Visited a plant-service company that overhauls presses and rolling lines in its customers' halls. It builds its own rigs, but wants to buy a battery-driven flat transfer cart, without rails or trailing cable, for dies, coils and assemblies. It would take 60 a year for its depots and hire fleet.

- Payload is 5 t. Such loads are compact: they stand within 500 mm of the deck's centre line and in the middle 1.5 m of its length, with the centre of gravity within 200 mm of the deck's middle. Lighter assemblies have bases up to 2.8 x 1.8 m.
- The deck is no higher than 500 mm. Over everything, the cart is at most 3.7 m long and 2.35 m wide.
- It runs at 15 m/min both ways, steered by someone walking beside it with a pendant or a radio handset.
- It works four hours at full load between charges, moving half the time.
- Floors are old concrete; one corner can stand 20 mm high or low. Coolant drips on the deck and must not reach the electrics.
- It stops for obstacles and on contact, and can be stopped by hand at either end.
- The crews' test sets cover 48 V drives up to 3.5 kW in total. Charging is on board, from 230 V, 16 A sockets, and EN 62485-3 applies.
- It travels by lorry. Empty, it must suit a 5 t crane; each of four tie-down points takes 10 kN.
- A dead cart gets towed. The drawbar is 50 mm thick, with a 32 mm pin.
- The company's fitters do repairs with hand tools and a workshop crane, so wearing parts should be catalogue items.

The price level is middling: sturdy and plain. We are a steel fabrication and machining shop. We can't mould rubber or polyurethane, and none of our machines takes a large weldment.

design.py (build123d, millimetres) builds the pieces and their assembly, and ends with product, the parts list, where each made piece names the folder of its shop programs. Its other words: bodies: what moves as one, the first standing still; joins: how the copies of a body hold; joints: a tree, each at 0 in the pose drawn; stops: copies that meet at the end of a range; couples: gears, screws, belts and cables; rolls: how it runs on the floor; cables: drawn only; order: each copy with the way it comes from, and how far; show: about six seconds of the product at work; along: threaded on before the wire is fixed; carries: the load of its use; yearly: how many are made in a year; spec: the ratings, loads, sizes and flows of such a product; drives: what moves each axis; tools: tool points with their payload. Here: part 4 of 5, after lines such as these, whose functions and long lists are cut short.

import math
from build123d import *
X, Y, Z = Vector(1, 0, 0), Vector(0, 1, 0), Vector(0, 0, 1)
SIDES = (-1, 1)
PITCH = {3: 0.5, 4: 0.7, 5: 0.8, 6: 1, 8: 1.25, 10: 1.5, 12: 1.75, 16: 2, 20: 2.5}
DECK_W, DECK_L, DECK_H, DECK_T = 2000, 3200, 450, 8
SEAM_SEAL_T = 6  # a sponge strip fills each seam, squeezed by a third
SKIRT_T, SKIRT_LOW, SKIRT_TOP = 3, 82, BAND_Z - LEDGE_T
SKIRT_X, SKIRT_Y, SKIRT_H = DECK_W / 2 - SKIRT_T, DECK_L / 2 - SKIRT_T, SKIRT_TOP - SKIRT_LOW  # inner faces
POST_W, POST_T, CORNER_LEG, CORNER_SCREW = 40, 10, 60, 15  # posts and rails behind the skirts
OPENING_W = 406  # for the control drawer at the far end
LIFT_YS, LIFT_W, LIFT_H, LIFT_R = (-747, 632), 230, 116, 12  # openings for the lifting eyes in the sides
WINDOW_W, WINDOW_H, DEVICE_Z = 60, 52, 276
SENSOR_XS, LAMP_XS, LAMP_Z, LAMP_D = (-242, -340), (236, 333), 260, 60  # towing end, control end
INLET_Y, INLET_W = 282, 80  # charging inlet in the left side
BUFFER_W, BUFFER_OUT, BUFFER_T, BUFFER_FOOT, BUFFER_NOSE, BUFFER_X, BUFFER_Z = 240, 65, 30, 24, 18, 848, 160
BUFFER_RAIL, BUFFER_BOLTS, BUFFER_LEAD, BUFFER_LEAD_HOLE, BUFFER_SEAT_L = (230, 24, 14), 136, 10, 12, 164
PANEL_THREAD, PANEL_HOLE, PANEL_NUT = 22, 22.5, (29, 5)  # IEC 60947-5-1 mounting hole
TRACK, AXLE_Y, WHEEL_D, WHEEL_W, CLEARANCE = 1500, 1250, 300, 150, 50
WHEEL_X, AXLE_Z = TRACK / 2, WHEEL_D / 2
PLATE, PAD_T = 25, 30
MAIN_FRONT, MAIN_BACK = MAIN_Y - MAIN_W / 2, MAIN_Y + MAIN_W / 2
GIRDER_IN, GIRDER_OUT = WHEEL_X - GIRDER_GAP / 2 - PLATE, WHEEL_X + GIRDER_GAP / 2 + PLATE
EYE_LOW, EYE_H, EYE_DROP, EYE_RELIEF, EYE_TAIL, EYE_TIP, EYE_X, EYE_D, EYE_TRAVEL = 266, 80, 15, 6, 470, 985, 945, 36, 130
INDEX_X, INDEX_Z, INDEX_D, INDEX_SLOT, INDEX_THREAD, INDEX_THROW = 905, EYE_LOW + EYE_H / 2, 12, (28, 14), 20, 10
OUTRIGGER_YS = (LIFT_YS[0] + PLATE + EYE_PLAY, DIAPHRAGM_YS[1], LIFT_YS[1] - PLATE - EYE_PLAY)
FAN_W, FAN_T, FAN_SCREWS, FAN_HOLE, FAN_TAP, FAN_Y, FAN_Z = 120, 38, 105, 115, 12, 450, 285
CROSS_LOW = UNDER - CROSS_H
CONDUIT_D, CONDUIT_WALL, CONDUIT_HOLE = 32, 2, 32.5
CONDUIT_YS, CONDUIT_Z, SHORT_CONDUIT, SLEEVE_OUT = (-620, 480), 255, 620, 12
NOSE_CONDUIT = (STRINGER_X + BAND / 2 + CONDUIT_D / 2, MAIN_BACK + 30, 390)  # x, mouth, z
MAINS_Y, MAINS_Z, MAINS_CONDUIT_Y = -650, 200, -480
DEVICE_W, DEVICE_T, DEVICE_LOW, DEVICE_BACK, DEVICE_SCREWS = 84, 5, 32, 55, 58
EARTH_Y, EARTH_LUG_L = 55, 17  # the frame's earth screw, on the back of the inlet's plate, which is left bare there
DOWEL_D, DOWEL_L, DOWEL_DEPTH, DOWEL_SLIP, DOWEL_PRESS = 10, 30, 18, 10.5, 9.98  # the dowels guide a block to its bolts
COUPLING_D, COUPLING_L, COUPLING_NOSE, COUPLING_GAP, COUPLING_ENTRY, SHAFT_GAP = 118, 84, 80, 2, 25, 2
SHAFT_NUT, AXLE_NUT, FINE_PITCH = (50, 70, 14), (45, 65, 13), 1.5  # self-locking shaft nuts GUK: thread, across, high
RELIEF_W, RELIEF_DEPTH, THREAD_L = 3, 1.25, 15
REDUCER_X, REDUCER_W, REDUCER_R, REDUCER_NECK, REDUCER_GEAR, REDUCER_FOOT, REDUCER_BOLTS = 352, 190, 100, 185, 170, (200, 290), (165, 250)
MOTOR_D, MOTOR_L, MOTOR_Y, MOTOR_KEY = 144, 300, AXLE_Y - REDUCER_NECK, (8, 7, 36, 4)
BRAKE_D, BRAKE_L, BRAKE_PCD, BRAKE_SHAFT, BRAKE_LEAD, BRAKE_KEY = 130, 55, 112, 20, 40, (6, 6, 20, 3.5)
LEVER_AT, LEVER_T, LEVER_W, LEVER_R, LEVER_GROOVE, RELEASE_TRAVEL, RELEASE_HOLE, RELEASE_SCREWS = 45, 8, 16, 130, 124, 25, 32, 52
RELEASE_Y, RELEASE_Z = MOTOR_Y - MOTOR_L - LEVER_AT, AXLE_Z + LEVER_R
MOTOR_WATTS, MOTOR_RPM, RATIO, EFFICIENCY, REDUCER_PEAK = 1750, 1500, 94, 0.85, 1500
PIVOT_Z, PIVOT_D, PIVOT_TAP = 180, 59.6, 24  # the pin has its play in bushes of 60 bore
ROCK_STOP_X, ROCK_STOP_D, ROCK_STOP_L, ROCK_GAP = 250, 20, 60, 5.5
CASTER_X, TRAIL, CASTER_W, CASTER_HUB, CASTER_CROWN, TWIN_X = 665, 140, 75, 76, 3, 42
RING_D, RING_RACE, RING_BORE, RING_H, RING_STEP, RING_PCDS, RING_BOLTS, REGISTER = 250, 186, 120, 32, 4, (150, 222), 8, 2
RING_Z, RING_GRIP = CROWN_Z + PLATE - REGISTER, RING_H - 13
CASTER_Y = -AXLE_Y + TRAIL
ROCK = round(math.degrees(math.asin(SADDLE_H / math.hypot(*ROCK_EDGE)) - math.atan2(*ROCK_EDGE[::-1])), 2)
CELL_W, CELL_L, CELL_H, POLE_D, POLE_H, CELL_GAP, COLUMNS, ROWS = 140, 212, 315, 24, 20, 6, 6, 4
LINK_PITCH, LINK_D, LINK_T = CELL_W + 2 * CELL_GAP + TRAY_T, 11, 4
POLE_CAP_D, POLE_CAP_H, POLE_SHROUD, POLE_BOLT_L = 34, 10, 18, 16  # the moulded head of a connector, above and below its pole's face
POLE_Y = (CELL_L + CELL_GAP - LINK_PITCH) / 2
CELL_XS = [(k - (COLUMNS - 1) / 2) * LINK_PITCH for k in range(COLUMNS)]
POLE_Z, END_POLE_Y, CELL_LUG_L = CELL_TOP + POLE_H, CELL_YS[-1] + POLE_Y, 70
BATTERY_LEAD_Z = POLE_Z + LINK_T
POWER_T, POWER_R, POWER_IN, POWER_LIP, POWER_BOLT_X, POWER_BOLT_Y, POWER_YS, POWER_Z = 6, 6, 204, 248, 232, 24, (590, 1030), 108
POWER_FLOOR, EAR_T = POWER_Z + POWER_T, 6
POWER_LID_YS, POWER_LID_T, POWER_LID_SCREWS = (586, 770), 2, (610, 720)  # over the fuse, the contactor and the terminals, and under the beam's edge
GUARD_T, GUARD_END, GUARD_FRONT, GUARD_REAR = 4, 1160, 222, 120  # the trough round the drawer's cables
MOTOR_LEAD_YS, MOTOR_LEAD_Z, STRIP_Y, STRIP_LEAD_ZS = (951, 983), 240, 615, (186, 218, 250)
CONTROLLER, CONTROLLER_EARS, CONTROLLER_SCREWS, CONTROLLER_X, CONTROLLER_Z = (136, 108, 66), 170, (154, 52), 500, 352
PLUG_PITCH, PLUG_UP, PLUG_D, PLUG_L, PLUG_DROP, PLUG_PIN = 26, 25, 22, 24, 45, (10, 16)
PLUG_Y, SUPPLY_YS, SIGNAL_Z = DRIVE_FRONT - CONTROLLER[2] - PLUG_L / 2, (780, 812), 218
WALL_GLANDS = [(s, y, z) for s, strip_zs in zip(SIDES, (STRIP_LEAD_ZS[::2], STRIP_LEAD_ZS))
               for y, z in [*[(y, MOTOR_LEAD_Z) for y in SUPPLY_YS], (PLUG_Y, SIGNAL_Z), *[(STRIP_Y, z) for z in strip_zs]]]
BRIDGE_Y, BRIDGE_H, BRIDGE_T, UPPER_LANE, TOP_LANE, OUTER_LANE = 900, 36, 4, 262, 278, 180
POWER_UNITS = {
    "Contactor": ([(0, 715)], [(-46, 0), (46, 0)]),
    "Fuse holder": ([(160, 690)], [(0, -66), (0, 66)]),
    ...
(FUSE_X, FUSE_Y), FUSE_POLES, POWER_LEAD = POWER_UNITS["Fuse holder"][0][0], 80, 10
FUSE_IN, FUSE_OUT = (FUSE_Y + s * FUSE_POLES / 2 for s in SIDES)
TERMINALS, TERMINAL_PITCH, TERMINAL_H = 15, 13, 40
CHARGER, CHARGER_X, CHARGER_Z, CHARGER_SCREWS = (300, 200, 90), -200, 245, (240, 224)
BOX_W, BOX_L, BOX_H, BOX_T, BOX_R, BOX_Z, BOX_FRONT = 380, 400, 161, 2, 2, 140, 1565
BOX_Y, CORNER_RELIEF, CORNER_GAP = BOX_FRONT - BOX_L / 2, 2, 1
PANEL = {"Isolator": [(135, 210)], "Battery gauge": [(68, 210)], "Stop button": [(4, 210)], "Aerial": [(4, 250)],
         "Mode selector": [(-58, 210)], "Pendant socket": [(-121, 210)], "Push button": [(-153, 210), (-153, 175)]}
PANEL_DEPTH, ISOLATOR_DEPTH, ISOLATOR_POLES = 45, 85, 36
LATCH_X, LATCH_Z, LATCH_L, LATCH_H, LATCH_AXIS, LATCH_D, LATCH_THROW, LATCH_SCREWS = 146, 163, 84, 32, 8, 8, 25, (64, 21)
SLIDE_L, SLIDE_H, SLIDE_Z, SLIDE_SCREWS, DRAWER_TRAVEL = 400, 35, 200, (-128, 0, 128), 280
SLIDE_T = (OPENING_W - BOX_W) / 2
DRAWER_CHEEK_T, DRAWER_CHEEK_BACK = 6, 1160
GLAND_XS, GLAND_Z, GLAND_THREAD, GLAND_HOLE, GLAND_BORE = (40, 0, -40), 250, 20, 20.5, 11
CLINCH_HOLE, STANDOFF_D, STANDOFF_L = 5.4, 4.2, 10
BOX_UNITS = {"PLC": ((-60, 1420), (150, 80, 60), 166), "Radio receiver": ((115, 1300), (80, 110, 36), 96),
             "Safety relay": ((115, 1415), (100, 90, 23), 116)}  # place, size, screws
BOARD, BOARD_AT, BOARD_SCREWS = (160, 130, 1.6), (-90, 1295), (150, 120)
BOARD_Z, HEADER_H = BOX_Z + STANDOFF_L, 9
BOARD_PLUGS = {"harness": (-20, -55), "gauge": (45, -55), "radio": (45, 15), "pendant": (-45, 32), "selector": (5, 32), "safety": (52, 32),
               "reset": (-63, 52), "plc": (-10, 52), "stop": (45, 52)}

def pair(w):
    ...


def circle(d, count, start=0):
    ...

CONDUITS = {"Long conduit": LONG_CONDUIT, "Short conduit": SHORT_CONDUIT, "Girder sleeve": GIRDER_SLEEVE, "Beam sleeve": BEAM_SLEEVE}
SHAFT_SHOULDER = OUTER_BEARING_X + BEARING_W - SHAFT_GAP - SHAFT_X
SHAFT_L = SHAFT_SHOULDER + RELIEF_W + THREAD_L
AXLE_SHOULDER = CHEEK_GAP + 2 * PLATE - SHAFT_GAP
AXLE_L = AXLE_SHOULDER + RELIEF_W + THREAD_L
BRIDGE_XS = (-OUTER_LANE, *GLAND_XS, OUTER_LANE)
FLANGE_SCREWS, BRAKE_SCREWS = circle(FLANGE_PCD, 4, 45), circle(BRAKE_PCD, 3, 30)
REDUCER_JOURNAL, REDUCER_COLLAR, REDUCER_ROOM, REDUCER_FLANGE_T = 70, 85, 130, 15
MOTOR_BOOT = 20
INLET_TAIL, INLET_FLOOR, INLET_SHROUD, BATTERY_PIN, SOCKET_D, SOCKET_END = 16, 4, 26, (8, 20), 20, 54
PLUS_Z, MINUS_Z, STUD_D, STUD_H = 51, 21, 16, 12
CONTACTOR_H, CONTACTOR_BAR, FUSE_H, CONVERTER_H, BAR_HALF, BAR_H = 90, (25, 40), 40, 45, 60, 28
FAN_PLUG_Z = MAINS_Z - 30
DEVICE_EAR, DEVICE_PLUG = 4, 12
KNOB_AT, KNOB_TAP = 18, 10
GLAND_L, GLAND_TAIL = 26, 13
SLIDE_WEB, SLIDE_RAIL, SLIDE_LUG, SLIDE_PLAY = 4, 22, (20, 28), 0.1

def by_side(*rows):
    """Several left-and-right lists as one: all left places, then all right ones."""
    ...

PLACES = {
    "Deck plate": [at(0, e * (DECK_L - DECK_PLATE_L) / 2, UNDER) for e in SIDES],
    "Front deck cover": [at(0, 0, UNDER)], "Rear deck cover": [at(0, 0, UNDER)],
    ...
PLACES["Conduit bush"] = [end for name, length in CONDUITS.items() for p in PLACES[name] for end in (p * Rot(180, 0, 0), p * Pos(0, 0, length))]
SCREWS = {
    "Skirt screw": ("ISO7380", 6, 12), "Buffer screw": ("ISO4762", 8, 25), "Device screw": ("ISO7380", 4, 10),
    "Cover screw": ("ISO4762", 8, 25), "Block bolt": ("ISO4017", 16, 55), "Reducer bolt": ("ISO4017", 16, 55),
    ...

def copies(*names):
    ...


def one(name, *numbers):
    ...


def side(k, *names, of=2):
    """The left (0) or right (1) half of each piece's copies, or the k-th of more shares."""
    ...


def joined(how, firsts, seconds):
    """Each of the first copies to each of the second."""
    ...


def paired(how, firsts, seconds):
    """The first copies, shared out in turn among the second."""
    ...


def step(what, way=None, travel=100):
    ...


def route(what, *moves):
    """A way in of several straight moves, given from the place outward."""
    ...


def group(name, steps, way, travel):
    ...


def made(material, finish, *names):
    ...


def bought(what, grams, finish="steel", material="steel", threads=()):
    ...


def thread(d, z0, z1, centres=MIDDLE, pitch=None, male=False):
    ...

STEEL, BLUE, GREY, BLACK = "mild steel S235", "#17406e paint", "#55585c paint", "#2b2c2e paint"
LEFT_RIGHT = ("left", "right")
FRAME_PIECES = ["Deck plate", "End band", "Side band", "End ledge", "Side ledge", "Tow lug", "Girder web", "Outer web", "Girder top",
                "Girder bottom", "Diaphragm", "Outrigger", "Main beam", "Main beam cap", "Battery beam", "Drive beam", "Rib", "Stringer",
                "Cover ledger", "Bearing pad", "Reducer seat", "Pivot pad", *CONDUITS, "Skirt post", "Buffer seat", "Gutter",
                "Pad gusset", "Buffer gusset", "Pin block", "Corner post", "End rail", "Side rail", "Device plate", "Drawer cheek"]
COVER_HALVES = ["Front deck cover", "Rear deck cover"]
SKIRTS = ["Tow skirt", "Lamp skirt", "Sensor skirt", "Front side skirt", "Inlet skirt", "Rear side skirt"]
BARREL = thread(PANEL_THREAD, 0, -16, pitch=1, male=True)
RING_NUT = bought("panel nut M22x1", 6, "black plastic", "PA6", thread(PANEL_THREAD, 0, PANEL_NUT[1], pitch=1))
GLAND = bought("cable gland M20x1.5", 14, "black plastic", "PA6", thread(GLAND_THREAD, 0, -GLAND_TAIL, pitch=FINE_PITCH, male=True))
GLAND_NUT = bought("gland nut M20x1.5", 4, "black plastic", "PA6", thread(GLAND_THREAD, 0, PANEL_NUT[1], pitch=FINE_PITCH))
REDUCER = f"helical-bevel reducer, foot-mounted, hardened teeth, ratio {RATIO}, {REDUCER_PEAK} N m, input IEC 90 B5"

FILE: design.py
MOTOR = f"permanent-magnet DC traction motor 48 V {MOTOR_WATTS} W {MOTOR_RPM} rpm IP44, flange FF165, with two flying leads of 25 mm2"
BRAKE = "spring-applied disc brake 24 V 30 W 16 N m with hand release lever and release switch"
RELEASE = "twist-lock T-handle for a pull wire, travel 25"
PLUNGER = "spring-loaded index plunger M20x1.5, hardened pin 12, travel 10"
DRIVE_TYRE = "press-on tyre 300 x 150 x 250, cast polyurethane 93 Shore A on a steel band, for 4000 kg"
CASTER_TYRE = "crowned press-on tyre 300 x 75 x 250, cast polyurethane 93 Shore A on a steel band, for 1800 kg"
DRIVE_BEARING, CASTER_BEARING = "spherical roller bearing 22211, 55 x 100 x 25", "tapered roller bearing 32010, 50 x 80 x 20"
RING = "sealed four-point slewing ring bearing 120 x 250 x 36"
SLIDE, BOLT = "ball-bearing drawer slide 400 x 35 x 12.7, travel 280", "stainless barrel bolt 84 x 32 with detent"
CONNECTOR = "touch-proof single-pole bayonet connector 200 A, keyed: shrouded panel plug and insulated cable socket for 25 mm2"
MOTOR_CONTROLLER = "reversing DC motor controller 48 V 150 A, IP65, with enable input and four keyed, touch-proof locking plugs for 25 mm2"
BUMPER = "safety bumper 240 x 30 x 65, solid EPDM 70 Shore A on a steel rail, with a two-channel break contact strip in its nose, IP65"
NIPPLE = bought("grease nipple DIN 71412 A M6", 4, "zinc steel", threads=thread(6, 0, -6, male=True))
DRIVE_SEAL = bought("lip seal DIN 3760 70 x 90 x 10", 45, "black rubber", "rubber NBR")

pieces = {
    **made(STEEL, BLUE, *FRAME_PIECES, *COVER_HALVES, "Deck bar", *SKIRTS),
    **made(STEEL, BLUE, "Beam cap", "Beam rib", "Ring seat", "Pivot boss", "Saddle", "Fork crown", "Fork cheek"),
    **made(STEEL, BLACK, "Battery tray", "Tray end", "Tray divider", "Clamp post"),
    **made(STEEL, "zinc steel", "End cover", "Open cover", "Keeper", "Power tray", "Power wall", "Cable guard", "Power lid", "Gland bridge"),
    **made("steel DC01", GREY, "Control box", "Box lid"),
    **made("stainless steel 304", "stainless steel", "Reducer shim", "Deck vent"),
    **made("structural steel S355", BLUE, "Lashing pin", "Lifting eye", "Beam web"),
    **made("aluminium 5052-H32", "aluminium", "Tag"),
    **made("cast steel", "#b3261e paint", "Drive core", "Caster core"),
    **made("foam", "grey foam", "Cell packing", "Cell spacer", "Clamp pad"),
    **made("steel C45", "blackened steel", "Drive shaft", "Caster axle", "Shaft sleeve", "Caster spacer", "Distance tube"),
    **made("hardened shaft steel", "steel", "Pivot pin"),
    **made("ductile iron", GREY, "Bearing housing"),
    "Pivot bush": bought("flanged bronze bush 60 x 75 x 80, flange 83 x 7.5", 1180, "bronze", "phosphor bronze"),
    **made("phenolic laminate", "brown plastic", "Clamp bar"),
    **made("FR4", "green plastic", "Relay board"),
    **{name: {"bought": f"{standard} M{d}x{length}", "finish": "zinc steel"} for name, (standard, d, length) in SCREWS.items()},
    "Clamp nut": {"bought": "ISO7040 M10"}, "Clamp washer": {"bought": "ISO7089 M10"}, "Rock nut": {"bought": f"ISO4032 M{ROCK_STOP_D}"},
    "Clinch nut": {"bought": "CLINCH M4"}, "Standoff": {"bought": f"STANDOFF M3x{STANDOFF_L}"}, "Dowel": {"bought": f"ISO2338 {DOWEL_D}x{DOWEL_L}"},
    "Wheel key": bought("parallel key DIN 6885 A 18 x 11 x 110", 165), "Coupling key": bought("parallel key DIN 6885 A 14 x 9 x 80", 76),
    "Shaft nut": bought("self-locking shaft nut GUK M50x1.5 with nylon ring", 150, threads=thread(SHAFT_NUT[0], 0, SHAFT_NUT[2], pitch=FINE_PITCH)),
    "Axle nut": bought("self-locking shaft nut GUK M45x1.5 with nylon ring", 130, threads=thread(AXLE_NUT[0], 0, AXLE_NUT[2], pitch=FINE_PITCH)),
    "Drive bearing inner": bought(DRIVE_BEARING, 500), "Drive bearing outer": bought(DRIVE_BEARING, 340),
    "Caster cone": bought(CASTER_BEARING, 240), "Caster cup": bought(CASTER_BEARING, 130),
    "Axle shim": bought("shim ring DIN 988 50 x 62 x 1", 8),
    "Ring inner": bought(RING, 3800),
    "Ring outer": bought(RING, 5000, threads=thread(12, RING_H + RING_STEP, RING_STEP, circle(RING_PCDS[1], RING_BOLTS, 22.5))),
    "Housing seal": DRIVE_SEAL, "Cover seal": DRIVE_SEAL,
    "Caster seal": bought("lip seal DIN 3760 60 x 80 x 8", 35, "black rubber", "rubber NBR"),
    "Grease nipple": NIPPLE, "Pivot nipple": NIPPLE,
    "Tread": bought(DRIVE_TYRE, 3100, "#c9a24a rubber", "TPU"), "Tyre band": bought(DRIVE_TYRE, 5700),
    "Caster tread": bought(CASTER_TYRE, 1450, "#c9a24a rubber", "TPU"), "Caster band": bought(CASTER_TYRE, 2840),
    "Coupling half": bought("hub of a crowned-tooth gear coupling, 2000 N m, 50 x 70 x 84 with keyway", 1750, "blackened steel"),
    "Coupling sleeve": bought("one-piece steel sleeve of a crowned-tooth gear coupling, 2000 N m, greased", 1800, "blackened steel"),
    "Reducer housing": bought(REDUCER, 46000, "#4d6b86 paint", "cast iron",
                              [{"male": False, "d": 10, "pitch": PITCH[10], "from": [x, -REDUCER_NECK, z], "to": [x, REDUCER_FLANGE_T - REDUCER_NECK, z]}
                               for x, z in FLANGE_SCREWS]),
    "Reducer output": bought(REDUCER, 14000), "Reducer input": bought(REDUCER, 2200),
    "Motor": bought(MOTOR, 17000, BLACK, threads=thread(6, MOTOR_L, MOTOR_L - 16, BRAKE_SCREWS)), "Armature": bought(MOTOR, 9000),
    "Brake": bought(BRAKE, 2800, "zinc steel"), "Brake disc": bought(BRAKE, 400), "Brake lever": bought(BRAKE, 200, "zinc steel"),
    "Release guide": bought(RELEASE, 170, "zinc steel"), "Release handle": bought(RELEASE, 140, "#d5231d paint"),
    "Plunger body": bought(PLUNGER, 60, "zinc steel", threads=thread(INDEX_THREAD, 0, 1 - PLATE, pitch=FINE_PITCH, male=True)),
    "Plunger pin": bought(PLUNGER, 65, "blackened steel"),
    "Cell": bought("sealed lead-acid traction cell 2 V 250 Ah", 20000, "#3d4043 plastic", "PP",
                   thread(8, CELL_H + POLE_H, CELL_H + POLE_H - 18, [(0, s * POLE_Y) for s in SIDES])),
    "Cell link": bought(f"flexible cell connector 25 mm2 x {LINK_PITCH}, fully insulated, with moulded heads, IP2X", 85, "black plastic", "PP"),
    "Pole bolt": bought(f"insulated pole bolt M8 x {POLE_BOLT_L} with moulded head and thread lock", 14, "black plastic", "PP",
                        thread(8, 0, -POLE_BOLT_L, male=True)),
    "Pole fuse": bought("pole-mounted fuse 80 V 200 A, breaks 10 kA, in a fully insulated holder for 25 mm2", 120, "#d5231d plastic", "PA6"),
    "Battery plug": bought(CONNECTOR, 70, "black plastic", "PA6", BARREL), "Battery socket": bought(CONNECTOR, 60, "black plastic", "PA6"),
    "Earth lug": bought("crimp ring terminal 2.5 mm2, M5", 2, "copper", "copper"),
    "Cable lug": bought("fully insulated end connector 25 mm2, M8, with moulded head, IP2X", 45, "black plastic", "PP"),
    "Motor controller": bought(MOTOR_CONTROLLER, 1700, "aluminium", "aluminium"),
    "Controller plug": bought(MOTOR_CONTROLLER, 45, "#d9772b plastic", "PA6"),
    "Contactor": bought("main contactor 48 V 200 A, coil 24 V 13 W, with mirror contact", 900, "black plastic", "PA6"),
    "Fuse holder": bought("bolt-on fuse 80 V 160 A in its holder", 250, "black plastic", "PA6"),
    "Converter": bought("isolated DC converter 48 V to 24 V 200 W, fused", 600, "aluminium", "aluminium"),
    "Negative bar": bought("insulated bus bar 250 A", 250, "copper", "copper"),
    "Terminal block": bought("strip of 15 keyed, fused plug-in terminals 32 A", 400, "grey plastic", "PA6"),
    "Charger": bought("on-board battery charger 230 V to 48 V 25 A, IP65, earthed case, fused, with a drive interlock and a 24 V fan output",
                      6500, "aluminium", "aluminium"),
    "Fan": bought("brushless extraction fan 24 V 7 W, 120 x 120 x 38, 150 m3/h, with finger guard and tacho", 320, "black plastic", "PBT-GF30"),
    "Charging inlet": bought("flanged charging inlet 230 V 16 A with earth pin", 90, "#d9772b plastic", "PA6"),
    "Obstacle sensor": bought("diffuse photoelectric sensor 24 V IP66, 0.3 to 3 m", 110, "#3a1012 plastic", "PC"),
    "Lamp": bought("illuminated emergency stop, red mushroom 60, twist release, two break contacts, LED warning lamp and sounder 24 V 3 W, IP65",
                   130, "#d5231d plastic", "PC", BARREL),
    "Buffer": bought(BUMPER, 380, "black rubber", "rubber EPDM"),
    "Buffer rail": bought(BUMPER, 600, BLACK, threads=thread(8, 0, BUFFER_RAIL[2], pair(BUFFER_BOLTS))),
    "Seam seal": bought(f"self-adhesive closed-cell EPDM sponge strip {SEAM_SEAL_T} x {DECK_T}", 15, "black foam", "foam"),
    "Stop button": bought("emergency stop button 22 mm, twist release, two break contacts, 24 V", 70, "#d5231d plastic", "PA6", BARREL),
    "Push button": bought("push button 22 mm 24 V", 40, "#d8c53a plastic", "PA6", BARREL),
    "Battery gauge": bought("round battery gauge 48 V, 22 mm mount", 50, "black plastic", "ABS", BARREL),
    "Aerial": bought("puck aerial 2.4 GHz, 22 mm mount, with coaxial lead", 40, "black plastic", "ABS", BARREL),
    "Mode selector": bought("three-pole key switch 22 mm 24 V: pendant, off, radio", 70, "chrome", "brass", BARREL),
    "Pendant socket": bought("twelve-pole panel socket 22 mm", 45, "chrome", "brass", BARREL),
    "Isolator": bought("emergency battery isolator switch 48 V 250 A, push to break under load", 450, "black plastic", "PA6",
                       [*thread(PANEL_THREAD, -BOX_T, 9, pitch=1, male=True), *thread(8, KNOB_AT, KNOB_AT + KNOB_TAP - 2, male=True)]),
    "Isolator knob": bought("red mushroom knob 50, M8", 30, "#d5231d plastic", "PA6", thread(8, 0, KNOB_TAP)),
    "Conduit bush": bought("ribbed push-in end bush for 32 mm conduit", 4, "black plastic", "PA6"),
    "Lamp nut": RING_NUT, "Panel nut": RING_NUT, "Isolator nut": RING_NUT, "Socket nut": RING_NUT,
    "Gland": GLAND, "Tray gland": GLAND, "Gland nut": GLAND_NUT, "Tray gland nut": GLAND_NUT,
    "PLC": bought("PLC 24 V 8 W, 18 inputs, 10 relay and 2 analogue outputs", 450, "#8b9096 plastic", "ABS"),
    "Radio receiver": bought("radio remote receiver 2.4 GHz 24 V 3 W with six outputs, two stop contacts and an aerial socket",
                             300, "#e0b020 plastic", "ABS"),
    "Safety relay": bought("two-channel safety relay 24 V 2 W, monitored reset, two force-guided outputs 6 A", 200, "#e0b020 plastic", "PA6"),
    "Slide track": bought(SLIDE, 450, "zinc steel", threads=thread(4, SLIDE_T, SLIDE_T - SLIDE_WEB, [(x, 0) for x in SLIDE_SCREWS])),
    "Slide rail": bought(SLIDE, 300, "zinc steel", threads=thread(4, 0, SLIDE_T - SLIDE_WEB - SLIDE_PLAY, [(x, 0) for x in SLIDE_SCREWS])),
    "Latch body": bought(BOLT, 70, "stainless steel", "stainless steel"), "Latch bolt": bought(BOLT, 40, "stainless steel", "stainless steel"),
}
pieces["Deck plug"]["finish"] = BLUE
pieces["Drive shaft"]["threads"] = thread(SHAFT_NUT[0], SHAFT_L, SHAFT_SHOULDER + RELIEF_W, pitch=FINE_PITCH, male=True)
pieces["Caster axle"]["threads"] = thread(AXLE_NUT[0], AXLE_L, AXLE_SHOULDER + RELIEF_W, pitch=FINE_PITCH, male=True)

bodies = {
    "frame": copies("Main beam"),
    "levelling beam": copies("Beam web", "Beam cap", "Rock stop", "Rock nut", "Beam rib", "Ring seat", "Pivot boss", "Pivot bush",
                             "Pivot nipple", "Ring outer", "Outer ring screw"),
    "drawer": copies("Control box", "Box lid", "Lid screw", "Clinch nut", "Standoff", "Relay board", "Board screw", *BOX_UNITS, "Box screw", *PANEL,
                     "Isolator nut", "Isolator knob", "Panel nut", "Gland", "Gland nut", "Slide rail", "Rail screw", "Latch body", "Latch screw"),
    "bolt": copies("Latch bolt"),
}
joints = [
    {"name": "levelling", "type": "hinge", "on": "frame", "moves": "levelling beam", "at": [0, -AXLE_Y, PIVOT_Z], "axis": [0, 1, 0],
     "range": [-ROCK, ROCK], "holds_by": "load"},  # the floor under the two casters sets and holds it
    {"name": "drawer", "type": "slide", "on": "frame", "moves": "drawer", "at": [0, BOX_Y, SLIDE_Z], "axis": [0, 1, 0],
     "range": [0, DRAWER_TRAVEL], "after": {"bolt": -LATCH_THROW}, "holds_by": ["Latch bolt-1", "Drawer cheek-2"]},
    {"name": "bolt", "type": "slide", "on": "drawer", "moves": "bolt", "at": [LATCH_X, BOX_FRONT + LATCH_AXIS, LATCH_Z], "axis": [1, 0, 0],
     "range": [-LATCH_THROW, 0], "holds_by": ["Latch bolt-1", "Latch body-1"]},
]
stops = [*[{"joint": "levelling", "at": -s * ROCK, "between": [stop, "Pivot pad-1"]} for s, stop in zip(SIDES, copies("Rock stop"))],
         *[{"joint": "drawer", "at": end, "between": ["Slide rail-1", "Slide track-1"]} for end in (0, DRAWER_TRAVEL)],
         *[{"joint": "bolt", "at": end, "between": ["Latch bolt-1", "Latch body-1"]} for end in (-LATCH_THROW, 0)]]
couples, drives, wheels = [], [], []
WHEEL_TORQUE = round(MOTOR_WATTS / (MOTOR_RPM * math.pi / 30) * RATIO * EFFICIENCY)
for k, (s, hand) in enumerate(zip(SIDES, LEFT_RIGHT)):
    bodies[f"{hand} drive wheel"] = side(k, "Tread", "Tyre band", "Drive core", "Drive shaft", "Wheel key", "Coupling key", "Shaft sleeve",
                                         "Shaft nut", "Drive bearing inner", "Coupling half", "Coupling sleeve", "Reducer output")
    bodies[f"{hand} rotor"] = side(k, "Armature", "Reducer input", "Brake disc")
    bodies[f"{hand} fork"] = side(k, "Fork crown", "Fork cheek", "Ring inner", "Inner ring screw", "Caster axle", "Axle nut", "Distance tube",
                                  "Caster cone", "Caster spacer", "Axle shim")
    bodies[f"{hand} brake lever"], bodies[f"{hand} release handle"] = side(k, "Brake lever"), side(k, "Release handle")
    joints += [
        {"name": f"{hand} drive", "type": "hinge", "on": "frame", "moves": f"{hand} drive wheel",
         "at": [s * WHEEL_X, AXLE_Y, AXLE_Z], "axis": [1, 0, 0]},
        {"name": f"{hand} motor", "type": "hinge", "on": "frame", "moves": f"{hand} rotor",
         "at": [s * REDUCER_X, MOTOR_Y, AXLE_Z], "axis": [0, 1, 0]},
        {"name": f"{hand} swivel", "type": "hinge", "on": "levelling beam", "moves": f"{hand} fork",
         "at": [s * CASTER_X, -AXLE_Y, RING_Z], "axis": [0, 0, 1]},
        {"name": f"{hand} release", "type": "slide", "on": "frame", "moves": f"{hand} release handle", "at": [s * GIRDER_OUT, RELEASE_Y, RELEASE_Z],
         "axis": [s, 0, 0], "range": [0, RELEASE_TRAVEL], "holds_by": side(k, "Release handle", "Release guide")},
        {"name": f"{hand} lever", "type": "hinge", "on": "frame", "moves": f"{hand} brake lever",
         "at": [s * REDUCER_X, RELEASE_Y, AXLE_Z], "axis": [0, s, 0]},
    ]
    stops += [{"joint": f"{hand} release", "at": end, "between": side(k, "Release handle", "Release guide")} for end in (0, RELEASE_TRAVEL)]
    couples.append({"follows": f"{hand} lever", "drive": f"{hand} release", "ratio": round(math.degrees(1 / LEVER_R), 2), "cable": True})
    couples.append({"follows": f"{hand} motor", "drive": f"{hand} drive", "ratio": s * RATIO,
                    "between": side(k, "Reducer input", "Reducer output"), "unit": True})
    drives.append({"joint": f"{hand} drive", "by": side(k, "Motor", "Armature"), "rated": WHEEL_TORQUE, "peak": REDUCER_PEAK,
                   "speed": round(MOTOR_RPM * 6 / RATIO), "brake": True})
    wheels.append([f"{hand} drive", *side(k, "Tread")])
    for j, t in enumerate(SIDES):
        n, caster = 2 * k + j, f"{hand} {'outer' if s == t else 'inner'} caster"
        bodies[f"{caster} wheel"] = side(n, "Caster tread", "Caster band", "Caster core", "Caster cup", "Caster seal", of=4)
        joints.append({"name": caster, "type": "hinge", "on": f"{hand} fork", "moves": f"{caster} wheel",
                       "at": [s * CASTER_X + t * TWIN_X, CASTER_Y, AXLE_Z], "axis": [1, 0, 0]})
        wheels.append([caster, *side(n, "Caster tread", of=4)])
    for j, (e, end) in enumerate(zip(SIDES, ("front", "rear"))):
        eye, index = f"{hand} {end} eye", f"{hand} {end} plunger"
        bar, screw, pin, guide = side(2 * k + j, "Lifting eye", "Eye stop screw", "Plunger pin", "Plunger body", of=4)
        bodies[eye], bodies[index] = [bar, screw], [pin]
        joints += [
            {"name": eye, "type": "slide", "on": "frame", "moves": eye, "at": [s * WHEEL_X, LIFT_YS[j], INDEX_Z], "axis": [s, 0, 0],
             "range": [0, EYE_TRAVEL], "after": {index: INDEX_THROW}, "holds_by": [pin, bar]},
            {"name": index, "type": "slide", "on": "frame", "moves": index, "at": [s * INDEX_X, OUTRIGGER_YS[-j], INDEX_Z], "axis": [0, -e, 0],
             "range": [0, INDEX_THROW], "holds_by": [pin, guide]},
        ]
        stops += [{"joint": eye, "at": 0, "between": [bar, *side(k, "Outer web")]},
                  {"joint": eye, "at": EYE_TRAVEL, "between": [screw, *side(k, "Girder web")]},
                  *[{"joint": index, "at": to, "between": [pin, guide]} for to in (0, INDEX_THROW)]]

# Welds are MAG fillets, but for the mitres and the cover's seam, which are butt welds ground flush. Cut edges are dressed before painting.
# Every screw in a tapped hole is set with thread locker, which isn't drawn
INNER_WEBS, OUTER_WEBS, POSTS, COVERS = copies("Girder web"), copies("Outer web"), copies("Skirt post"), copies(*COVER_HALVES)
WEBS = by_side(INNER_WEBS, OUTER_WEBS)
END_POSTS, SIDE_POST_COPIES = [POSTS[:3], POSTS[3:7]], [POSTS[7:13], POSTS[13:]]
joins = [
    *joined("weld", [*WEBS, *copies("Main beam cap")], copies("Main beam")),
    *joined("weld", copies("Battery beam", "Drive beam", "Rib"), INNER_WEBS), *paired("weld", copies("Cover ledger"), copies("Battery beam")),
    *paired("weld", copies("Bearing pad"), WEBS),
    *paired("weld", copies("Reducer seat"), INNER_WEBS), *joined("weld", copies("Reducer seat"), ["Drive beam-2", "Rib-1"]),
    *paired("weld", copies("Outrigger"), OUTER_WEBS), *paired("weld", copies("Outrigger"), copies("Side band")),
    *joined("weld", copies("Stringer"), ["Main beam-1", "End band-1", "Pivot pad-1"]), ["Pivot pad-1", "Main beam-1", "weld"],
    *joined("weld", copies("Side band"), ["Main beam-1", *copies("End band")]), *joined("weld", WEBS, ["End band-2"]),
    *paired("weld", copies("Side ledge", "End ledge"), copies("Side band", "End band")), *joined("weld", copies("Side ledge"), copies("End ledge")),

    *joined("weld", copies("Tow lug"), ["End band-1"]),
    *paired("weld", copies("Long conduit"), INNER_WEBS), *paired("weld", copies("Short conduit"), ["Outer web-1", "Stringer-2"]),
    *joined("weld", copies("Girder sleeve"), WEBS[:2]), *joined("weld", copies("Beam sleeve"), ["Battery beam-2"]),
    *paired("weld", copies("Lashing pin"), copies("Pin block")), *paired("weld", copies("Pin block"), copies("Side ledge")),
    *paired("weld", copies("Buffer gusset"), copies("End ledge")), *joined("weld", copies("Pad gusset"), ["Main beam-1", "Pivot pad-1"]),
    *paired("weld", copies("Buffer gusset"), copies("Buffer seat")), *paired("weld", copies("Gutter"), ["Main beam-1", "Drive beam-1"]),
    *paired("weld", copies("Device plate"), [*copies("End ledge"), "Side ledge-1"]),
    *joined("weld", copies("Drawer cheek"), ["Rib-1", "End ledge-2"]),
    *joined("weld", copies("Deck plate"), copies("Side band")), *paired("weld", copies("Deck plate"), copies("End band")),
    *joined("weld", copies("Main beam", "Stringer"), ["Deck plate-1"]), *joined("weld", [*WEBS, *copies("Drive beam", "Rib")], ["Deck plate-2"]),
    [*COVERS, "weld"], *joined("weld", copies("Deck bar"), COVERS), *joined("weld", copies("Deck vent"), COVERS[:1]),
    # The cover lies on the frame by its own 300 kg; the ledgers' teeth and the two deck plates keep it in place.
    *joined("rests", COVERS, [*WEBS, *copies("Side band")]), *paired("rests", COVERS, copies("Battery beam")),
    *paired("rests", COVERS, ["Main beam-1", "Drive beam-1"]), *joined("rests", copies("Deck bar"), copies("Cover ledger")),
    *paired("glue", copies("Seam seal"), copies("Deck plate")),
    *joined("weld", copies("Beam cap", "Beam rib", "Ring seat"), copies("Beam web")), *paired("weld", copies("Pivot boss"), copies("Beam web")),
    *paired("weld", copies("Fork cheek"), copies("Fork crown")),
    *joined("weld", copies("Tray end", "Tray divider"), copies("Battery tray")),
    *paired("glue", copies("Cell packing")[1:-1], copies("Tray divider")),
    *paired("glue", copies("Cell packing")[::2 * COLUMNS - 1], copies("Tray end")),
    *paired("glue", copies("Cell spacer"), copies("Cell packing")[::2]), *paired("glue", copies("Cell spacer"), copies("Cell packing")[1::2]),
    *paired("weld", copies("Clamp post"), copies("Tray divider")[::2]), *paired("glue", copies("Clamp pad"), copies("Clamp bar")),
    *joined("weld", copies("Gland bridge", "Power wall", "Cable guard"), copies("Power tray")),
    *paired("press", copies("Tyre band", "Caster band"), copies("Drive core", "Caster core")),
    *paired("press", copies("Pivot bush"), copies("Pivot boss")),
    *paired("press", copies("Drive core"), copies("Drive shaft")), *paired("press", copies("Drive bearing inner"), copies("Drive shaft")),
    *paired("press", copies("Coupling half"), ["Drive shaft-1", "Reducer output-1", "Drive shaft-2", "Reducer output-2"]),
    *paired("press", copies("Housing seal"), copies("Bearing housing")), *paired("press", copies("Cover seal"), copies("Open cover")),
    *paired("press", copies("Caster cup"), copies("Caster core")), *paired("press", copies("Caster seal"), copies("Caster core")),
    *paired("press", copies("Dowel"), copies("Bearing housing", "Saddle")),
    # The brake's hub and the reducer's input are keyed push fits, and the brake's hub has a circlip
    *paired("press", copies("Brake disc"), copies("Armature")), *paired("press", copies("Reducer input"), copies("Armature")),
    *joined("press", copies("Clinch nut", "Standoff"), copies("Control box")),
    *paired("press", copies("Conduit bush"), copies(*CONDUITS)),
    *paired("glue", copies("Tag"), copies("Tow skirt", "Sensor skirt")),
]
for k in range(2):
    joins += joined("weld", side(k, "Girder top", "Girder bottom", "Diaphragm"), side(k, "Girder web", "Outer web"))
    joins += joined("weld", [*END_POSTS[k], *side(k, "Corner post")], side(k, "End ledge", "End rail"))
    joins += joined("weld", SIDE_POST_COPIES[k], side(k, "Side ledge", "Side rail"))


def girder_steps(k):
    out = X * SIDES[k]
    inner, outer = side(k, "Girder web", "Outer web")
    return [step([inner]), step(side(k, "Girder top"), out, 50), step(side(k, "Diaphragm"), out, 220), step([outer], out, 50),
            step(side(k, "Girder bottom"), -Z, 50)]


def wheel_set_steps(k):
    out = X * SIDES[k]
    steps = [step(side(k, "Drive shaft")), step(side(k, "Wheel key"), Z, 50),
             *group(f"drive wheel {k + 1}", [step(side(k, "Drive core")), step(side(k, "Tread", "Tyre band"), out, 160)], out, 250),
             step(side(k, "Shaft sleeve"), out, 100)]
    for j, way in enumerate((-out, out)):
        housing = [step([side(k, "Bearing housing")[j]]), step([side(k, "Housing seal")[j]], -way, 30),
                   step(side(k, "Grease nipple")[j:j + 1], -Z, 30), step(one("Dowel", 4 * k + 2 * j + 1, 4 * k + 2 * j + 2), Z, 40)]
        steps += [*group(f"housing {2 * k + j + 1}", housing, way, 180),
                  step([side(k, "Drive bearing inner")[j], side(k, "Drive bearing outer")[j]], way, 140)]
    return [*steps, route(side(k, "Coupling key"), Z * 10, -out * 100), step(side(k, "Shaft nut"), out, 40),
            step(side(k, "End cover"), out, 40), step(side(k, "Cover screw")[4:], out, 40),
            *group(f"open cover {k + 1}", [step(side(k, "Open cover")), step(side(k, "Cover seal"), -out, 30)], -out, 120),
            step(side(k, "Cover screw")[:4], -out, 40), step(side(k, "Coupling half")[:1], -out, 100), step(side(k, "Coupling sleeve"), -out, 40)]


def gear_motor_steps(k):
    return [step(side(k, "Reducer housing", "Reducer output", "Reducer input")), step(side(k, "Coupling half")[1:], X * SIDES[k], 100),
            step(side(k, "Motor", "Armature"), -Y, 80), step(side(k, "Motor screw"), -Y, 40),
            step(side(k, "Brake", "Brake disc", "Brake lever"), -Y, 50), step(side(k, "Brake screw"), -Y, 80), step(side(k, "Reducer shim"), Z, 30)]


def twin_steps(n):
    """The n-th of the four caster wheels, with its bearings and spacers."""
    steps = [step(side(n, "Caster core", of=4)), step(side(n, "Caster tread", "Caster band", of=4), X, 90),
             step(side(n, "Distance tube", of=4), X, 60)]
    for j, s in enumerate(SIDES):
        cone, cup, seal, spacer = side(2 * n + j, "Caster cone", "Caster cup", "Caster seal", "Caster spacer", of=8)
        steps += [step([cone, cup], X * s, 60), step([seal], X * s, 40), step([spacer], X * s, 40)]
    return steps


def caster_steps(k):
    twins = [*group(f"caster wheel {2 * k + 1}", twin_steps(2 * k), -X, 40), *group(f"caster wheel {2 * k + 2}", twin_steps(2 * k + 1), X, 40),
             *[step([shim], X * s, 20) for s, shim in zip(SIDES, side(k, "Axle shim"))]]
    return [step(side(k, "Fork crown")), step(side(k, "Fork cheek"), -Z, 50), step(side(k, "Ring inner", "Ring outer"), Z, 50),
            step(side(k, "Inner ring screw"), Z, 70), *group(f"twin wheels {k + 1}", twins, -Z, 260),
            step(side(k, "Caster axle"), -X, 260), step(side(k, "Axle nut"), X, 40)]


def each_side(names, travel, way=X):
    """The left copies from the left, then the right ones from the right; or front and rear along y."""
    return [step(side(k, *names), way * s, travel) for k, s in enumerate(SIDES)]


frame_steps = [
    step(copies("Main beam")),
    *group("left girder", [*girder_steps(0), step(copies("Girder sleeve"), -X, 300)], Y, 100), *group("right girder", girder_steps(1), Y, 100),
    step(copies("Battery beam", "Drive beam", "Rib"), Z, 200), step(copies("Beam sleeve"), -Y, 160), step(copies("Cover ledger", "Gutter"), Z, 100),
    step(copies("Reducer seat"), -Z, 300), step(copies("Bearing pad"), -Z, 250),
    *[route([conduit], X * -s * 80, -Z * 250) for s, conduit in zip(SIDES, copies("Long conduit"))],
    step(copies("Stringer"), -Y, 50), step(copies("Pivot pad"), -Y, 550), step(["Short conduit-2"], -Y, 700), step(["Short conduit-1"], -X, 80),
    *each_side(["Main beam cap", "Outrigger"], 80), *each_side(["Side band"], 120), *each_side(["End band"], 120, Y),
    *each_side(["Side ledge"], 120), *each_side(["End ledge"], 120, Y), step(copies("Tow lug"), -Y, 50),
    *[step([plate], Z, 50) for plate in copies("Deck plate")],
    step(copies("Device plate", "Drawer cheek", "Buffer gusset", "Pad gusset"), -Z, 300),
    step([*POSTS[:7], *POSTS[7:10], *POSTS[13:16], *copies("Pin block", "Corner post")], -Z, 300), *each_side(["Buffer seat"], 30, Y),
    step([*POSTS[10:13], *POSTS[16:]], -Z, 300),
    *each_side(["Lashing pin"], 100), step(copies("End rail"), -Z, 100), step(copies("Side rail"), -Z, 100),
]
box_steps = [
    step(copies("Control box")), step(one("Clinch nut", 1, 2), X, 10), step(copies("Clinch nut")[2:6], -Y, 10),
    step(copies("Clinch nut")[6:], -Z, 10), step(copies("Standoff"), -Z, 20),
    *each_side(["Slide track", "Slide rail"], 30), step(side(0, "Rail screw"), X, 20), step(side(1, "Rail screw"), -X, 20),
    step(copies(*PANEL)[1:], Y, 60), step(copies("Panel nut"), -Y, 50),
    step(copies("Isolator"), -Y, 40), step(copies("Isolator nut"), Y, 40), step(copies("Isolator knob"), Y, 30),
    step(copies("Gland"), -Y, 30), step(copies("Gland nut"), Y, 20),
    step(copies("Relay board", *BOX_UNITS), Z, 180), step(copies("Board screw", "Box screw"), Z, 180),
    step(copies("Box lid"), Z, 40), step(copies("Lid screw"), -X, 20),
]
beam_steps = [
    step(["Beam web-1"]), step(copies("Beam rib", "Ring seat"), Y, 50), step(["Beam web-2"], Y, 50), step(copies("Beam cap"), Z, 150),
    *each_side(["Pivot boss"], 100, Y), *each_side(["Pivot bush"], 100, Y), step(copies("Pivot nipple"), -Z, 100),
    *[move for k in range(2) for move in group(f"rock stop {k + 1}", [step(side(k, "Rock stop")), step(side(k, "Rock nut"), Z, 60)], -Z, 280)],
    *group("left caster", caster_steps(0), -Z, 300), *group("right caster", caster_steps(1), -Z, 300), step(copies("Outer ring screw"), Z, 70),
    step(copies("Pivot pin"), -Y, 480), *each_side(["Saddle"], 80, Y), *each_side(["Keeper"], 30, Y), *each_side(["Keeper bolt"], 40, Y),
    step(copies("Dowel")[8:], Z, 120),
]
tray_steps = [step(copies("Battery tray")), step(copies("Tray divider", "Tray end"), Z, 350), step(copies("Clamp post"), Z, 150),
              step(copies("Cell packing"), Z, 350), step(copies("Cell spacer"), Z, 350)]
# The cells go in from above, one by one and between slip sheets, and so they are changed.
battery_steps = [
    step(copies("Cell"), Z, 400),
    *[move for k in range(2) for move in group(f"clamp bar {k + 1}", [step(side(k, "Clamp bar")), step(side(k, "Clamp pad"), -Z, 20)], Z, 100)],
    step(copies("Clamp washer"), Z, 80), step(copies("Clamp bolt"), Z, 110), step(copies("Clamp nut"), -Z, 320),
    step(copies("Cell link", "Cable lug", "Pole fuse"), Z, 90), step(copies("Pole bolt"), Z, 80),
]
cover_steps = [step(COVERS[:1]), step(COVERS[1:], Y, 50), step(copies("Deck bar", "Deck vent"), -Z, 50), step(copies("Deck plug"), Z, 30)]
TRAY_GLAND_WAYS = [X * s for s, _, _ in WALL_GLANDS] + [Y] * len(BRIDGE_XS)
power_steps = [
    step(copies("Power tray")), step(copies("Gland bridge", "Power wall"), Z, 200), step(copies("Cable guard"), Y, 50),
    step(copies(*POWER_UNITS), Z, 200), step(copies("Unit screw"), Z, 200),
    *each_side(["Battery plug"], 30), *each_side(["Socket nut"], 20, -X),
    *[step([c for c, w in zip(copies(name), TRAY_GLAND_WAYS) if w == way], way * sense, 20)
      for name, sense in (("Tray gland", 1), ("Tray gland nut", -1)) for way in (-X, X, Y)],
]
SKIRT_SCREWS = copies("Skirt screw")
order = [
    *frame_steps,
    *[route([bush], Plane(place).z_dir * 20, X * 50 * aside, -Z * 450)
      for bush, place, aside in zip(copies("Conduit bush"), PLACES["Conduit bush"], (1, 1, -1, -1, -1, -1, 1, 1, -1, 1, 1, 1, -1, -1))],
    step(copies("Charger"), -Z, 330), route(copies("Charger screw"), Y * 130, -Z * 400),
    route(copies("Motor controller"), -Y * 25, Z * 170), route(copies("Controller screw"), -Y * 30, Z * 170),
    *[step([device], way, 70) for device, way in zip(copies("Obstacle sensor", "Charging inlet"), (-Y, Y, -X))],
    *[step(copies("Device screw")[2 * k:2 * k + 2], way, 70) for k, way in enumerate((-Y, Y, -X))],
    step(copies("Earth lug"), X, 20), step(copies("Earth screw"), X, 20),
    route(copies("Fan"), -X * 20, -Z * 330), step(copies("Fan screw"), -X, 150),
    *each_side(["Lifting eye"], 550), step(copies("Eye stop screw"), Z, 130),
    *[route(side(2 * k + j, "Plunger body", "Plunger pin", of=4), Y * -e * 40, X * s * 120)
      for k, s in enumerate(SIDES) for j, e in enumerate(SIDES)],
    *each_side(["Release guide", "Release handle"], 140), *each_side(["Release screw"], 140),
    *group("drawer", box_steps, Y, 480), *each_side(["Track screw"], 30),
    route(copies("Latch body", "Latch bolt"), -X * 30, Y * 80), step(copies("Latch screw"), Y, 60),
    *group("power tray", power_steps, -Z, 250), step(copies("Power tray bolt"), -Z, 40),
    *group("left wheel set", wheel_set_steps(0), -Z, 300), *group("right wheel set", wheel_set_steps(1), -Z, 300),
    step(copies("Block bolt")[:8], -Z, 80),
    # A gear motor is raised beside its coupling, and then slid into the sleeve, which guides it.
    *[move for k, (s, hand) in enumerate(zip(SIDES, LEFT_RIGHT)) for move in
      ({"group": f"{hand} gear motor", "steps": gear_motor_steps(k)}, route([f"@{hand} gear motor"], X * -s * COUPLING_ENTRY, -Z * 330))],
    step(copies("Reducer bolt"), -Z, 80),
    *group("levelling beam", beam_steps, -Z, 420), step(copies("Block bolt")[8:], -Z, 80),
    *group("battery tray", tray_steps, -Z, 420), step(copies("Tray bolt"), -Z, 40), *battery_steps,
    route(copies("Controller plug"), -Y * 20, Z * 140), *each_side(["Battery socket"], 40),
    # The lid's rear edge goes in first, under the gutter and the beam's edge.
    {**route(copies("Power lid"), -Y * 35, Z * 170), "turn": {"at": [0, POWER_LID_YS[1], CROSS_LOW], "axis": [-1, 0, 0], "angle": 38}},
    step(copies("Power lid screw"), Z, 170),
    *group("tow skirt", [step(copies("Tow skirt")), step(["Lamp-1", "Tag-1"], -Y, 60), step(["Lamp nut-1"], Y, 60)], -Y, 120),
    *group("lamp skirt", [step(copies("Lamp skirt")), step(["Lamp-2"], Y, 60), step(["Lamp nut-2"], -Y, 60)], Y, 120),
    *group("sensor skirt", [step(copies("Sensor skirt")), step(["Tag-2"], Y, 20)], Y, 120),
    *each_side(["Front side skirt"], 80), step(copies("Inlet skirt"), -X, 80), step(copies("Rear side skirt"), X, 80),
    step(SKIRT_SCREWS[:10], -Y, 30), step(SKIRT_SCREWS[10:22], Y, 30), step(SKIRT_SCREWS[22:38], -X, 30), step(SKIRT_SCREWS[38:], X, 30),
    *each_side(["Buffer", "Buffer rail"], 50, Y), *each_side(["Buffer screw"], 40, -Y),
    step(copies("Seam seal"), Z, 20), *group("deck cover", cover_steps, Z, 60),
]


def lead(d, colour, *runs):
    """A cable through the corners of its runs, each (body, corners); it bends at a little over three diameters."""
    corners = [(body, Vector(p)) for body, points in runs for p in points]
    ways = [(b[1] - a[1]).normalized() for a, b in zip(corners, corners[1:])]
    through = [(*corners[0], ways[0])]
    for (body, p), before, after in zip(corners[1:], ways, ways[1:]):
        back = 3.2 * d * math.tan(math.radians(before.get_angle(after)) / 2)
        through += [(body, p - before * back, before), (body, p + after * back, after)]
    through.append((*corners[-1], ways[-1]))
    kept = [t for k, t in enumerate(through) if not k or (t[1] - through[k - 1][1]).length > 3]
    return {"d": d, "finish": f"{colour} rubber", "through": [[body, [round(v, 1) for v in p], [round(v, 3) for v in way]] for body, p, way in kept]}


def fixed(d, colour, *points):
    return lead(d, colour, ("frame", points))


def boxed(d, colour, *points):
    return lead(d, colour, ("drawer", points))


def terminal(k, z):
    """Up from the k-th terminal of the strip to the level z."""
    x = (k - (TERMINALS - 1) / 2) * TERMINAL_PITCH
    return (x, STRIP_Y, POWER_FLOOR + TERMINAL_H), (x, STRIP_Y, z)


def to_conduit(k, s, level, z):
    """From a terminal through a gland in the tray's wall, behind the battery, to the mouth of a long conduit."""
    return (*terminal(k, level), (s * 420, STRIP_Y, level), (s * 520, STRIP_Y, z), (s * CONDUIT_X, STRIP_Y, z))


def to_drawer(colour, x, before, after):
    """Through the bridge at x, down into a service loop in the guard, and through a gland into the control box."""
    fall, rise, low = POWER_YS[1] + GUARD_T + 8, BOX_FRONT - BOX_L - GLAND_L - 33, CLEARANCE + GUARD_T + 6
    return lead(POWER_LEAD, colour, ("frame", [*before, (x, 845, UPPER_LANE), (x, fall, UPPER_LANE), (x, fall, low)]),
                ("drawer", [(x, rise, low), (x, rise, GLAND_Z), *after]))


def past_drive(s, x, y, z):
    """Through the bridge and between drawer and reducer, to a device in the control end."""
    lane = s * (OPENING_W / 2 + DRAWER_CHEEK_T + 10)
    return ((s * OUTER_LANE, 845, UPPER_LANE), (s * OUTER_LANE, 1060, UPPER_LANE), (lane, 1120, UPPER_LANE), (lane, 1470, UPPER_LANE),
            (x, 1470, z), (x, y, z))


def to_tow_end(k, level, shift, y, x, end, z):
    """Through the right conduit, the main beam and the conduit by the stringer, to a device in the towing end."""
    nose, high, turn = NOSE_CONDUIT[0] + 4, NOSE_CONDUIT[2] - shift, CONDUIT_YS[0] - 60 + 3 * shift
    return (*to_conduit(k, 1, level, CONDUIT_Z + shift), (CONDUIT_X, turn, CONDUIT_Z + shift), (nose, turn, high),
            (nose, y, high), (nose, y, z), (x, y, z), (x, end, z))


def to_controller(s, k, z):
    """At the level z under a controller, and up into the k-th plug outward of its middle."""
    x = s * (CONTROLLER_X + k * PLUG_PITCH)
    return (x, PLUG_Y, z), (x, PLUG_Y, CONTROLLER_Z + PLUG_UP - PLUG_DROP)


def over_motor(s, k, y):
    """Outward at y over a motor, and forward to the k-th plug of its controller."""
    return (s * (CONTROLLER_X + k * PLUG_PITCH), y, MOTOR_LEAD_Z), *to_controller(s, k, MOTOR_LEAD_Z)


def from_buffer(e, s, x):
    """From a buffer, down between its gussets and along the end rail, up to the contacts of the red head at x."""
    y, z = e * RAIL_LANE[0], RAIL_LANE[1]
    return ((s * BUFFER_X, e * (SKIRT_Y - POST_T), BUFFER_Z), (s * BUFFER_X, y, BUFFER_Z), (s * BUFFER_X, y, z),
            (x + s * 4, y, z), (x + s * 4, y, LAMP_Z - 8))


def plug(name, z):
    x, y = (a + b for a, b in zip(BOARD_AT, BOARD_PLUGS[name]))
    return (x, y, BOARD_Z + BOARD[2] + HEADER_H), (x, y, z)


def behind(name, y, k=0):
    """Straight back from a device on the panel, as far as y."""
    x, z = PANEL[name][k]
    return (x, BOX_FRONT - PANEL_DEPTH, z), (x, y, z)


def along_mains(z):
    """Through the short conduit and the girder's sleeve, at the level z."""
    return (MAINS_X, -500, z), (-935, -580, z), (-935, MAINS_Y, z), (-560, MAINS_Y, z)


CONDUIT_X, SOCKET_X, FUSE_TOP = GIRDER_IN - CONDUIT_D / 2, POWER_IN + POWER_T, POWER_FLOOR + FUSE_H + STUD_H
(_, CONTACTOR_Y), (CONVERTER_X, CONVERTER_Y), (_, NEGATIVE_Y) = (POWER_UNITS[name][0][0] for name in ("Contactor", "Converter", "Negative bar"))
CONTACTOR_TOP, NEGATIVE_TOP = (POWER_FLOOR + h + STUD_H for h in (CONTACTOR_H, BAR_H))
RAIL_LANE = (SKIRT_Y - 2 * POST_T - 5, SKIRT_LOW + POST_W / 2)  # y and z behind an end rail, to which the buffers' leads are tied
LUG_Y, SENSOR_PLUG, LAMP_PLUG = END_POLE_Y + CELL_LUG_L, DEVICE_BACK - DEVICE_T + DEVICE_PLUG, DECK_L / 2 - PANEL_DEPTH
CHARGER_END, CHARGER_Y = CHARGER_X - CHARGER[0] / 2 - 15, MAIN_BACK + CHARGER[2] / 2
MAINS_X, (ISOLATOR_X, ISOLATOR_Z) = -GIRDER_OUT - CONDUIT_D / 2, PANEL["Isolator"][0]
PLC_Y, PLC_TOP, RADIO_TOP, SAFETY_TOP = BOX_UNITS["PLC"][0][1], *(BOX_Z + BOX_T + size[2] + 8 for _, size, _ in BOX_UNITS.values())

# Supply rails
#   48 V: 24 cells in series, 250 Ah; 86 A at rated power, 150 A at the reducers' peak. Plus runs through the 200 A fuse on its pole, which
#         clears a short in the battery's leads, then through its connector, the 160 A fuse, the isolator on the panel and the main contactor
#         to both controllers; minus through its connector and the negative bar. All in 25 mm2. The leads end in sockets.
#   24 V: the converter, 8 A, fed behind the isolator by terminals 6, 9 and 2; the 22-core harness takes it from terminal 5 to the relay
#         board, whose 5 A fuse feeds the safety relay, the load relays, the PLC and the receiver.
#   230 V: the inlet in the left side, 16 A, by three cores with earth to the charger; the frame has its own earth lead and screw.
#         The charger feeds 25 A by terminals 1, 9 and 10 to the fuse and the negative bar. It runs the fan, 0.3 A at 24 V, by a lead of
#         its own, and charges only while the fan turns. Its contact, in series with the brakes' release switches, tells the PLC not to drive.
# Loads and inputs, by way of the terminal strip (0 to 14) and the harness
#   Motors, 75 A peak each: their controllers, by two flying leads with plugs; enable, and speed and direction from the PLC, by terminals 4 and 8.
#   Brakes, 1.25 A each: relay K1, by terminals 0 and 14.   Contactor coil, 0.55 A, and its mirror contact: the safety relay, by terminal 7.
#   Lamps with sounders, 0.13 A each: relay K2, by terminals 11 and 12.   Obstacle sensors: PLC inputs, by terminals 3 and 13.
#   Stop chain, in two channels: the stop button on the panel; the red head and both buffers of the control end, by terminal 11, and those
#   of the towing end, by terminal 12; the key selector, and the stop contacts of the receiver or of the pendant, whichever is selected;
#   to the safety relay. One of its outputs feeds the contactor, the other K1 and the controllers' enable. Opening a channel cuts both
#   drives and lets the brakes fall in, until the lower push button resets it through the contactor's mirror contact. A buffer that stays
#   pressed pushes the cart off once both brake handles are pulled. Striking the isolator's knob stops the cart too.
#   Stop button, selector, pendant, reset button, receiver and safety relay: a lead each to the board.   Start button: the PLC's front strip.
#   Forward, reverse, left, right, faster and slower: from the pendant or the receiver, across the board, to six inputs of the PLC.
#   Aerial: a coaxial lead to the receiver.   Gauge: 48 V from a fused pair of the harness, across the board.
cables = [
    *[fixed(POWER_LEAD, colour, (s * CELL_XS[-1], LUG_Y, BATTERY_LEAD_Z), (s * CELL_XS[-1], FUSE_IN, BATTERY_LEAD_Z),
            (s * CELL_XS[-1], FUSE_IN, MOTOR_LEAD_Z), (s * (SOCKET_X + SOCKET_END), FUSE_IN, MOTOR_LEAD_Z))
      for s, colour in zip(SIDES, ("black", "red"))],
    fixed(POWER_LEAD, "red", (SOCKET_X - INLET_TAIL, FUSE_IN, MOTOR_LEAD_Z), (FUSE_X, FUSE_IN, MOTOR_LEAD_Z), (FUSE_X, FUSE_IN, FUSE_TOP)),
    fixed(POWER_LEAD, "black", (INLET_TAIL - SOCKET_X, FUSE_IN, MOTOR_LEAD_Z), (-45, FUSE_IN, MOTOR_LEAD_Z), (-45, NEGATIVE_Y, MOTOR_LEAD_Z),
          (-45, NEGATIVE_Y, NEGATIVE_TOP)),
    *[to_drawer("red", x, [(u, y, z), (u, y, UPPER_LANE)],
                [(x, 1260 - x / 2, GLAND_Z), (pole, 1420 - x / 2, ISOLATOR_Z), (pole, BOX_FRONT - ISOLATOR_DEPTH, ISOLATOR_Z)])
      for x, (u, y, z), pole in zip(GLAND_XS, [(FUSE_X, FUSE_OUT, FUSE_TOP), (0, CONTACTOR_Y, CONTACTOR_TOP)],
                                    [ISOLATOR_X + ISOLATOR_POLES / 2, ISOLATOR_X - ISOLATOR_POLES / 2])],
    to_drawer("grey", GLAND_XS[2], [*terminal(5, UPPER_LANE), (-20, 720, UPPER_LANE)],
              [(GLAND_XS[2], 1210, GLAND_Z), *plug("harness", GLAND_Z)[::-1]]),
    fixed(POWER_LEAD, "black", *to_conduit(1, -1, STRIP_LEAD_ZS[2], CONDUIT_Z),
          (-CONDUIT_X, CHARGER_Y, CONDUIT_Z), (CHARGER_END, CHARGER_Y, CONDUIT_Z)),
    fixed(8, "orange", (SENSOR_PLUG - SKIRT_X, INLET_Y, DEVICE_Z), (MAINS_X, INLET_Y, DEVICE_Z), (MAINS_X, 190, MAINS_Z), *along_mains(MAINS_Z),
          (-560, CHARGER_Y, MAINS_Z), (CHARGER_END, CHARGER_Y, MAINS_Z)),
    fixed(5, "grey", (MAINS_X, FAN_Y, FAN_Z - FAN_W / 2), (MAINS_X, FAN_Y, MAINS_Z - 7), *along_mains(MAINS_Z - 7),
          (-560, CHARGER_Y, FAN_PLUG_Z), (CHARGER_END, CHARGER_Y, FAN_PLUG_Z)),
    fixed(3, "green", *[(DEVICE_BACK + 2.5 - SKIRT_X, INLET_Y, DEVICE_Z + up) for up in (8, EARTH_Y - EARTH_LUG_L)]),
    fixed(6, "grey", *terminal(2, 212), (terminal(2, 0)[0][0], CONVERTER_Y - 32, 212), (CONVERTER_X, CONVERTER_Y - 40, 212),
          (CONVERTER_X, CONVERTER_Y - 40, POWER_FLOOR + CONVERTER_H + STUD_H)),
    fixed(4, "red", *terminal(6, CONTACTOR_TOP - 6), (0, 675, CONTACTOR_TOP - 6), (0, CONTACTOR_Y - STUD_D / 2, CONTACTOR_TOP - 6)),
    fixed(4, "grey", *terminal(7, 238), (20, CONTACTOR_Y - 20, 238), (20, CONTACTOR_Y - 20, CONTACTOR_TOP)),
    fixed(6, "black", *terminal(9, 185), (45, 665, 185), (45, NEGATIVE_Y, 185), (45, NEGATIVE_Y, NEGATIVE_TOP)),
    fixed(6, "red", *terminal(10, 204), (115, FUSE_OUT, 204), (115, FUSE_OUT, FUSE_TOP - 6), (FUSE_X - STUD_D / 2, FUSE_OUT, FUSE_TOP - 6)),
    fixed(6, "grey", *terminal(3, TOP_LANE), (-OUTER_LANE, 790, TOP_LANE), *past_drive(-1, SENSOR_XS[1], SKIRT_Y - SENSOR_PLUG, DEVICE_Z)),
    fixed(6, "grey", *terminal(11, TOP_LANE), (OUTER_LANE, 790, TOP_LANE), *past_drive(1, LAMP_XS[1], LAMP_PLUG, LAMP_Z)),
    fixed(6, "grey", *to_tow_end(12, STRIP_LEAD_ZS[2], 5, -1470, LAMP_XS[0], -LAMP_PLUG, LAMP_Z)),
    fixed(6, "grey", *to_tow_end(13, STRIP_LEAD_ZS[1], -5, -1500, SENSOR_XS[0], SENSOR_PLUG - SKIRT_Y, DEVICE_Z)),
    *[fixed(4, "black", *from_buffer(e, s, x)) for e, x in zip(SIDES, LAMP_XS) for s in SIDES],
    boxed(6, "grey", *plug("plc", 236), (plug("plc", 0)[0][0], PLC_Y - 30, 236), (plug("plc", 0)[0][0], PLC_Y - 30, PLC_TOP)),
    boxed(6, "grey", *plug("radio", 210), (115, 1255, 210), (115, 1255, RADIO_TOP)),
    boxed(6, "grey", *plug("safety", 196), (115, 1380, 196), (115, 1380, SAFETY_TOP)),
    boxed(5, "red", *behind("Stop button", 1495), (-28, 1470, 268), *plug("stop", 268)[::-1]),
    *[boxed(6, "grey", *behind(device, 1500), (PANEL[device][0][0], 1470, 255), *plug(name, 255)[::-1])
      for device, name in (("Mode selector", "selector"), ("Pendant socket", "pendant"))],
    boxed(4, "grey", *behind("Push button", 1502), (-105, PLC_Y + 30, 236), (-105, PLC_Y + 30, PLC_TOP)),
    boxed(4, "grey", behind("Push button", 0, 1)[0], *plug("reset", PANEL["Push button"][1][1])[::-1]),
    boxed(3, "black", *behind("Aerial", 1500), (145, 1345, 250), (145, 1345, RADIO_TOP)),
    boxed(4, "grey", *behind("Battery gauge", 1502), (50, 1470, 285), *plug("gauge", 285)[::-1]),
]
for s, brake, signal in zip(SIDES, (0, 14), (4, 8)):
    plus, minus, contactor_y, brake_z = POWER_FLOOR + PLUS_Z, POWER_FLOOR + MINUS_Z, CONTACTOR_Y + CONTACTOR_BAR[1], AXLE_Z + BRAKE_LEAD
    cables += [
        *[fixed(POWER_LEAD, colour, (s * start, y, z), (s * x, y, z), (s * x, gland, MOTOR_LEAD_Z), *over_motor(s, k, gland))
          for colour, start, x, y, z, gland, k in (("red", CONTACTOR_BAR[0], 100, contactor_y, plus, SUPPLY_YS[0], -2),
                                                   ("black", BAR_HALF, 140, NEGATIVE_Y, minus, SUPPLY_YS[1], -1))],
        *[fixed(POWER_LEAD, colour, (s * (REDUCER_X + MOTOR_BOOT / 2), y, MOTOR_LEAD_Z), *over_motor(s, k, y))
          for colour, y, k in zip(("red", "black"), MOTOR_LEAD_YS, (1, 2))],
        fixed(6, "grey", *terminal(signal, SIGNAL_Z), (s * 100, PLUG_Y, SIGNAL_Z), *to_controller(s, 0, SIGNAL_Z)),
        fixed(6, "grey", *terminal(brake, STRIP_LEAD_ZS[0]), (s * REDUCER_X, STRIP_Y, brake_z),
              (s * REDUCER_X, MOTOR_Y - MOTOR_L - BRAKE_L - 10, brake_z)),
    ]
cables += [{"d": 3, "finish": "steel", "through": [[f"{hand} {body}", [s * x, RELEASE_Y, RELEASE_Z], [s, 0, 0]]  # the brakes' release wires
                                                   for body, x in (("brake lever", REDUCER_X + LEVER_W / 2), ("release handle", GIRDER_OUT))]}
           for s, hand in zip(SIDES, LEFT_RIGHT)]
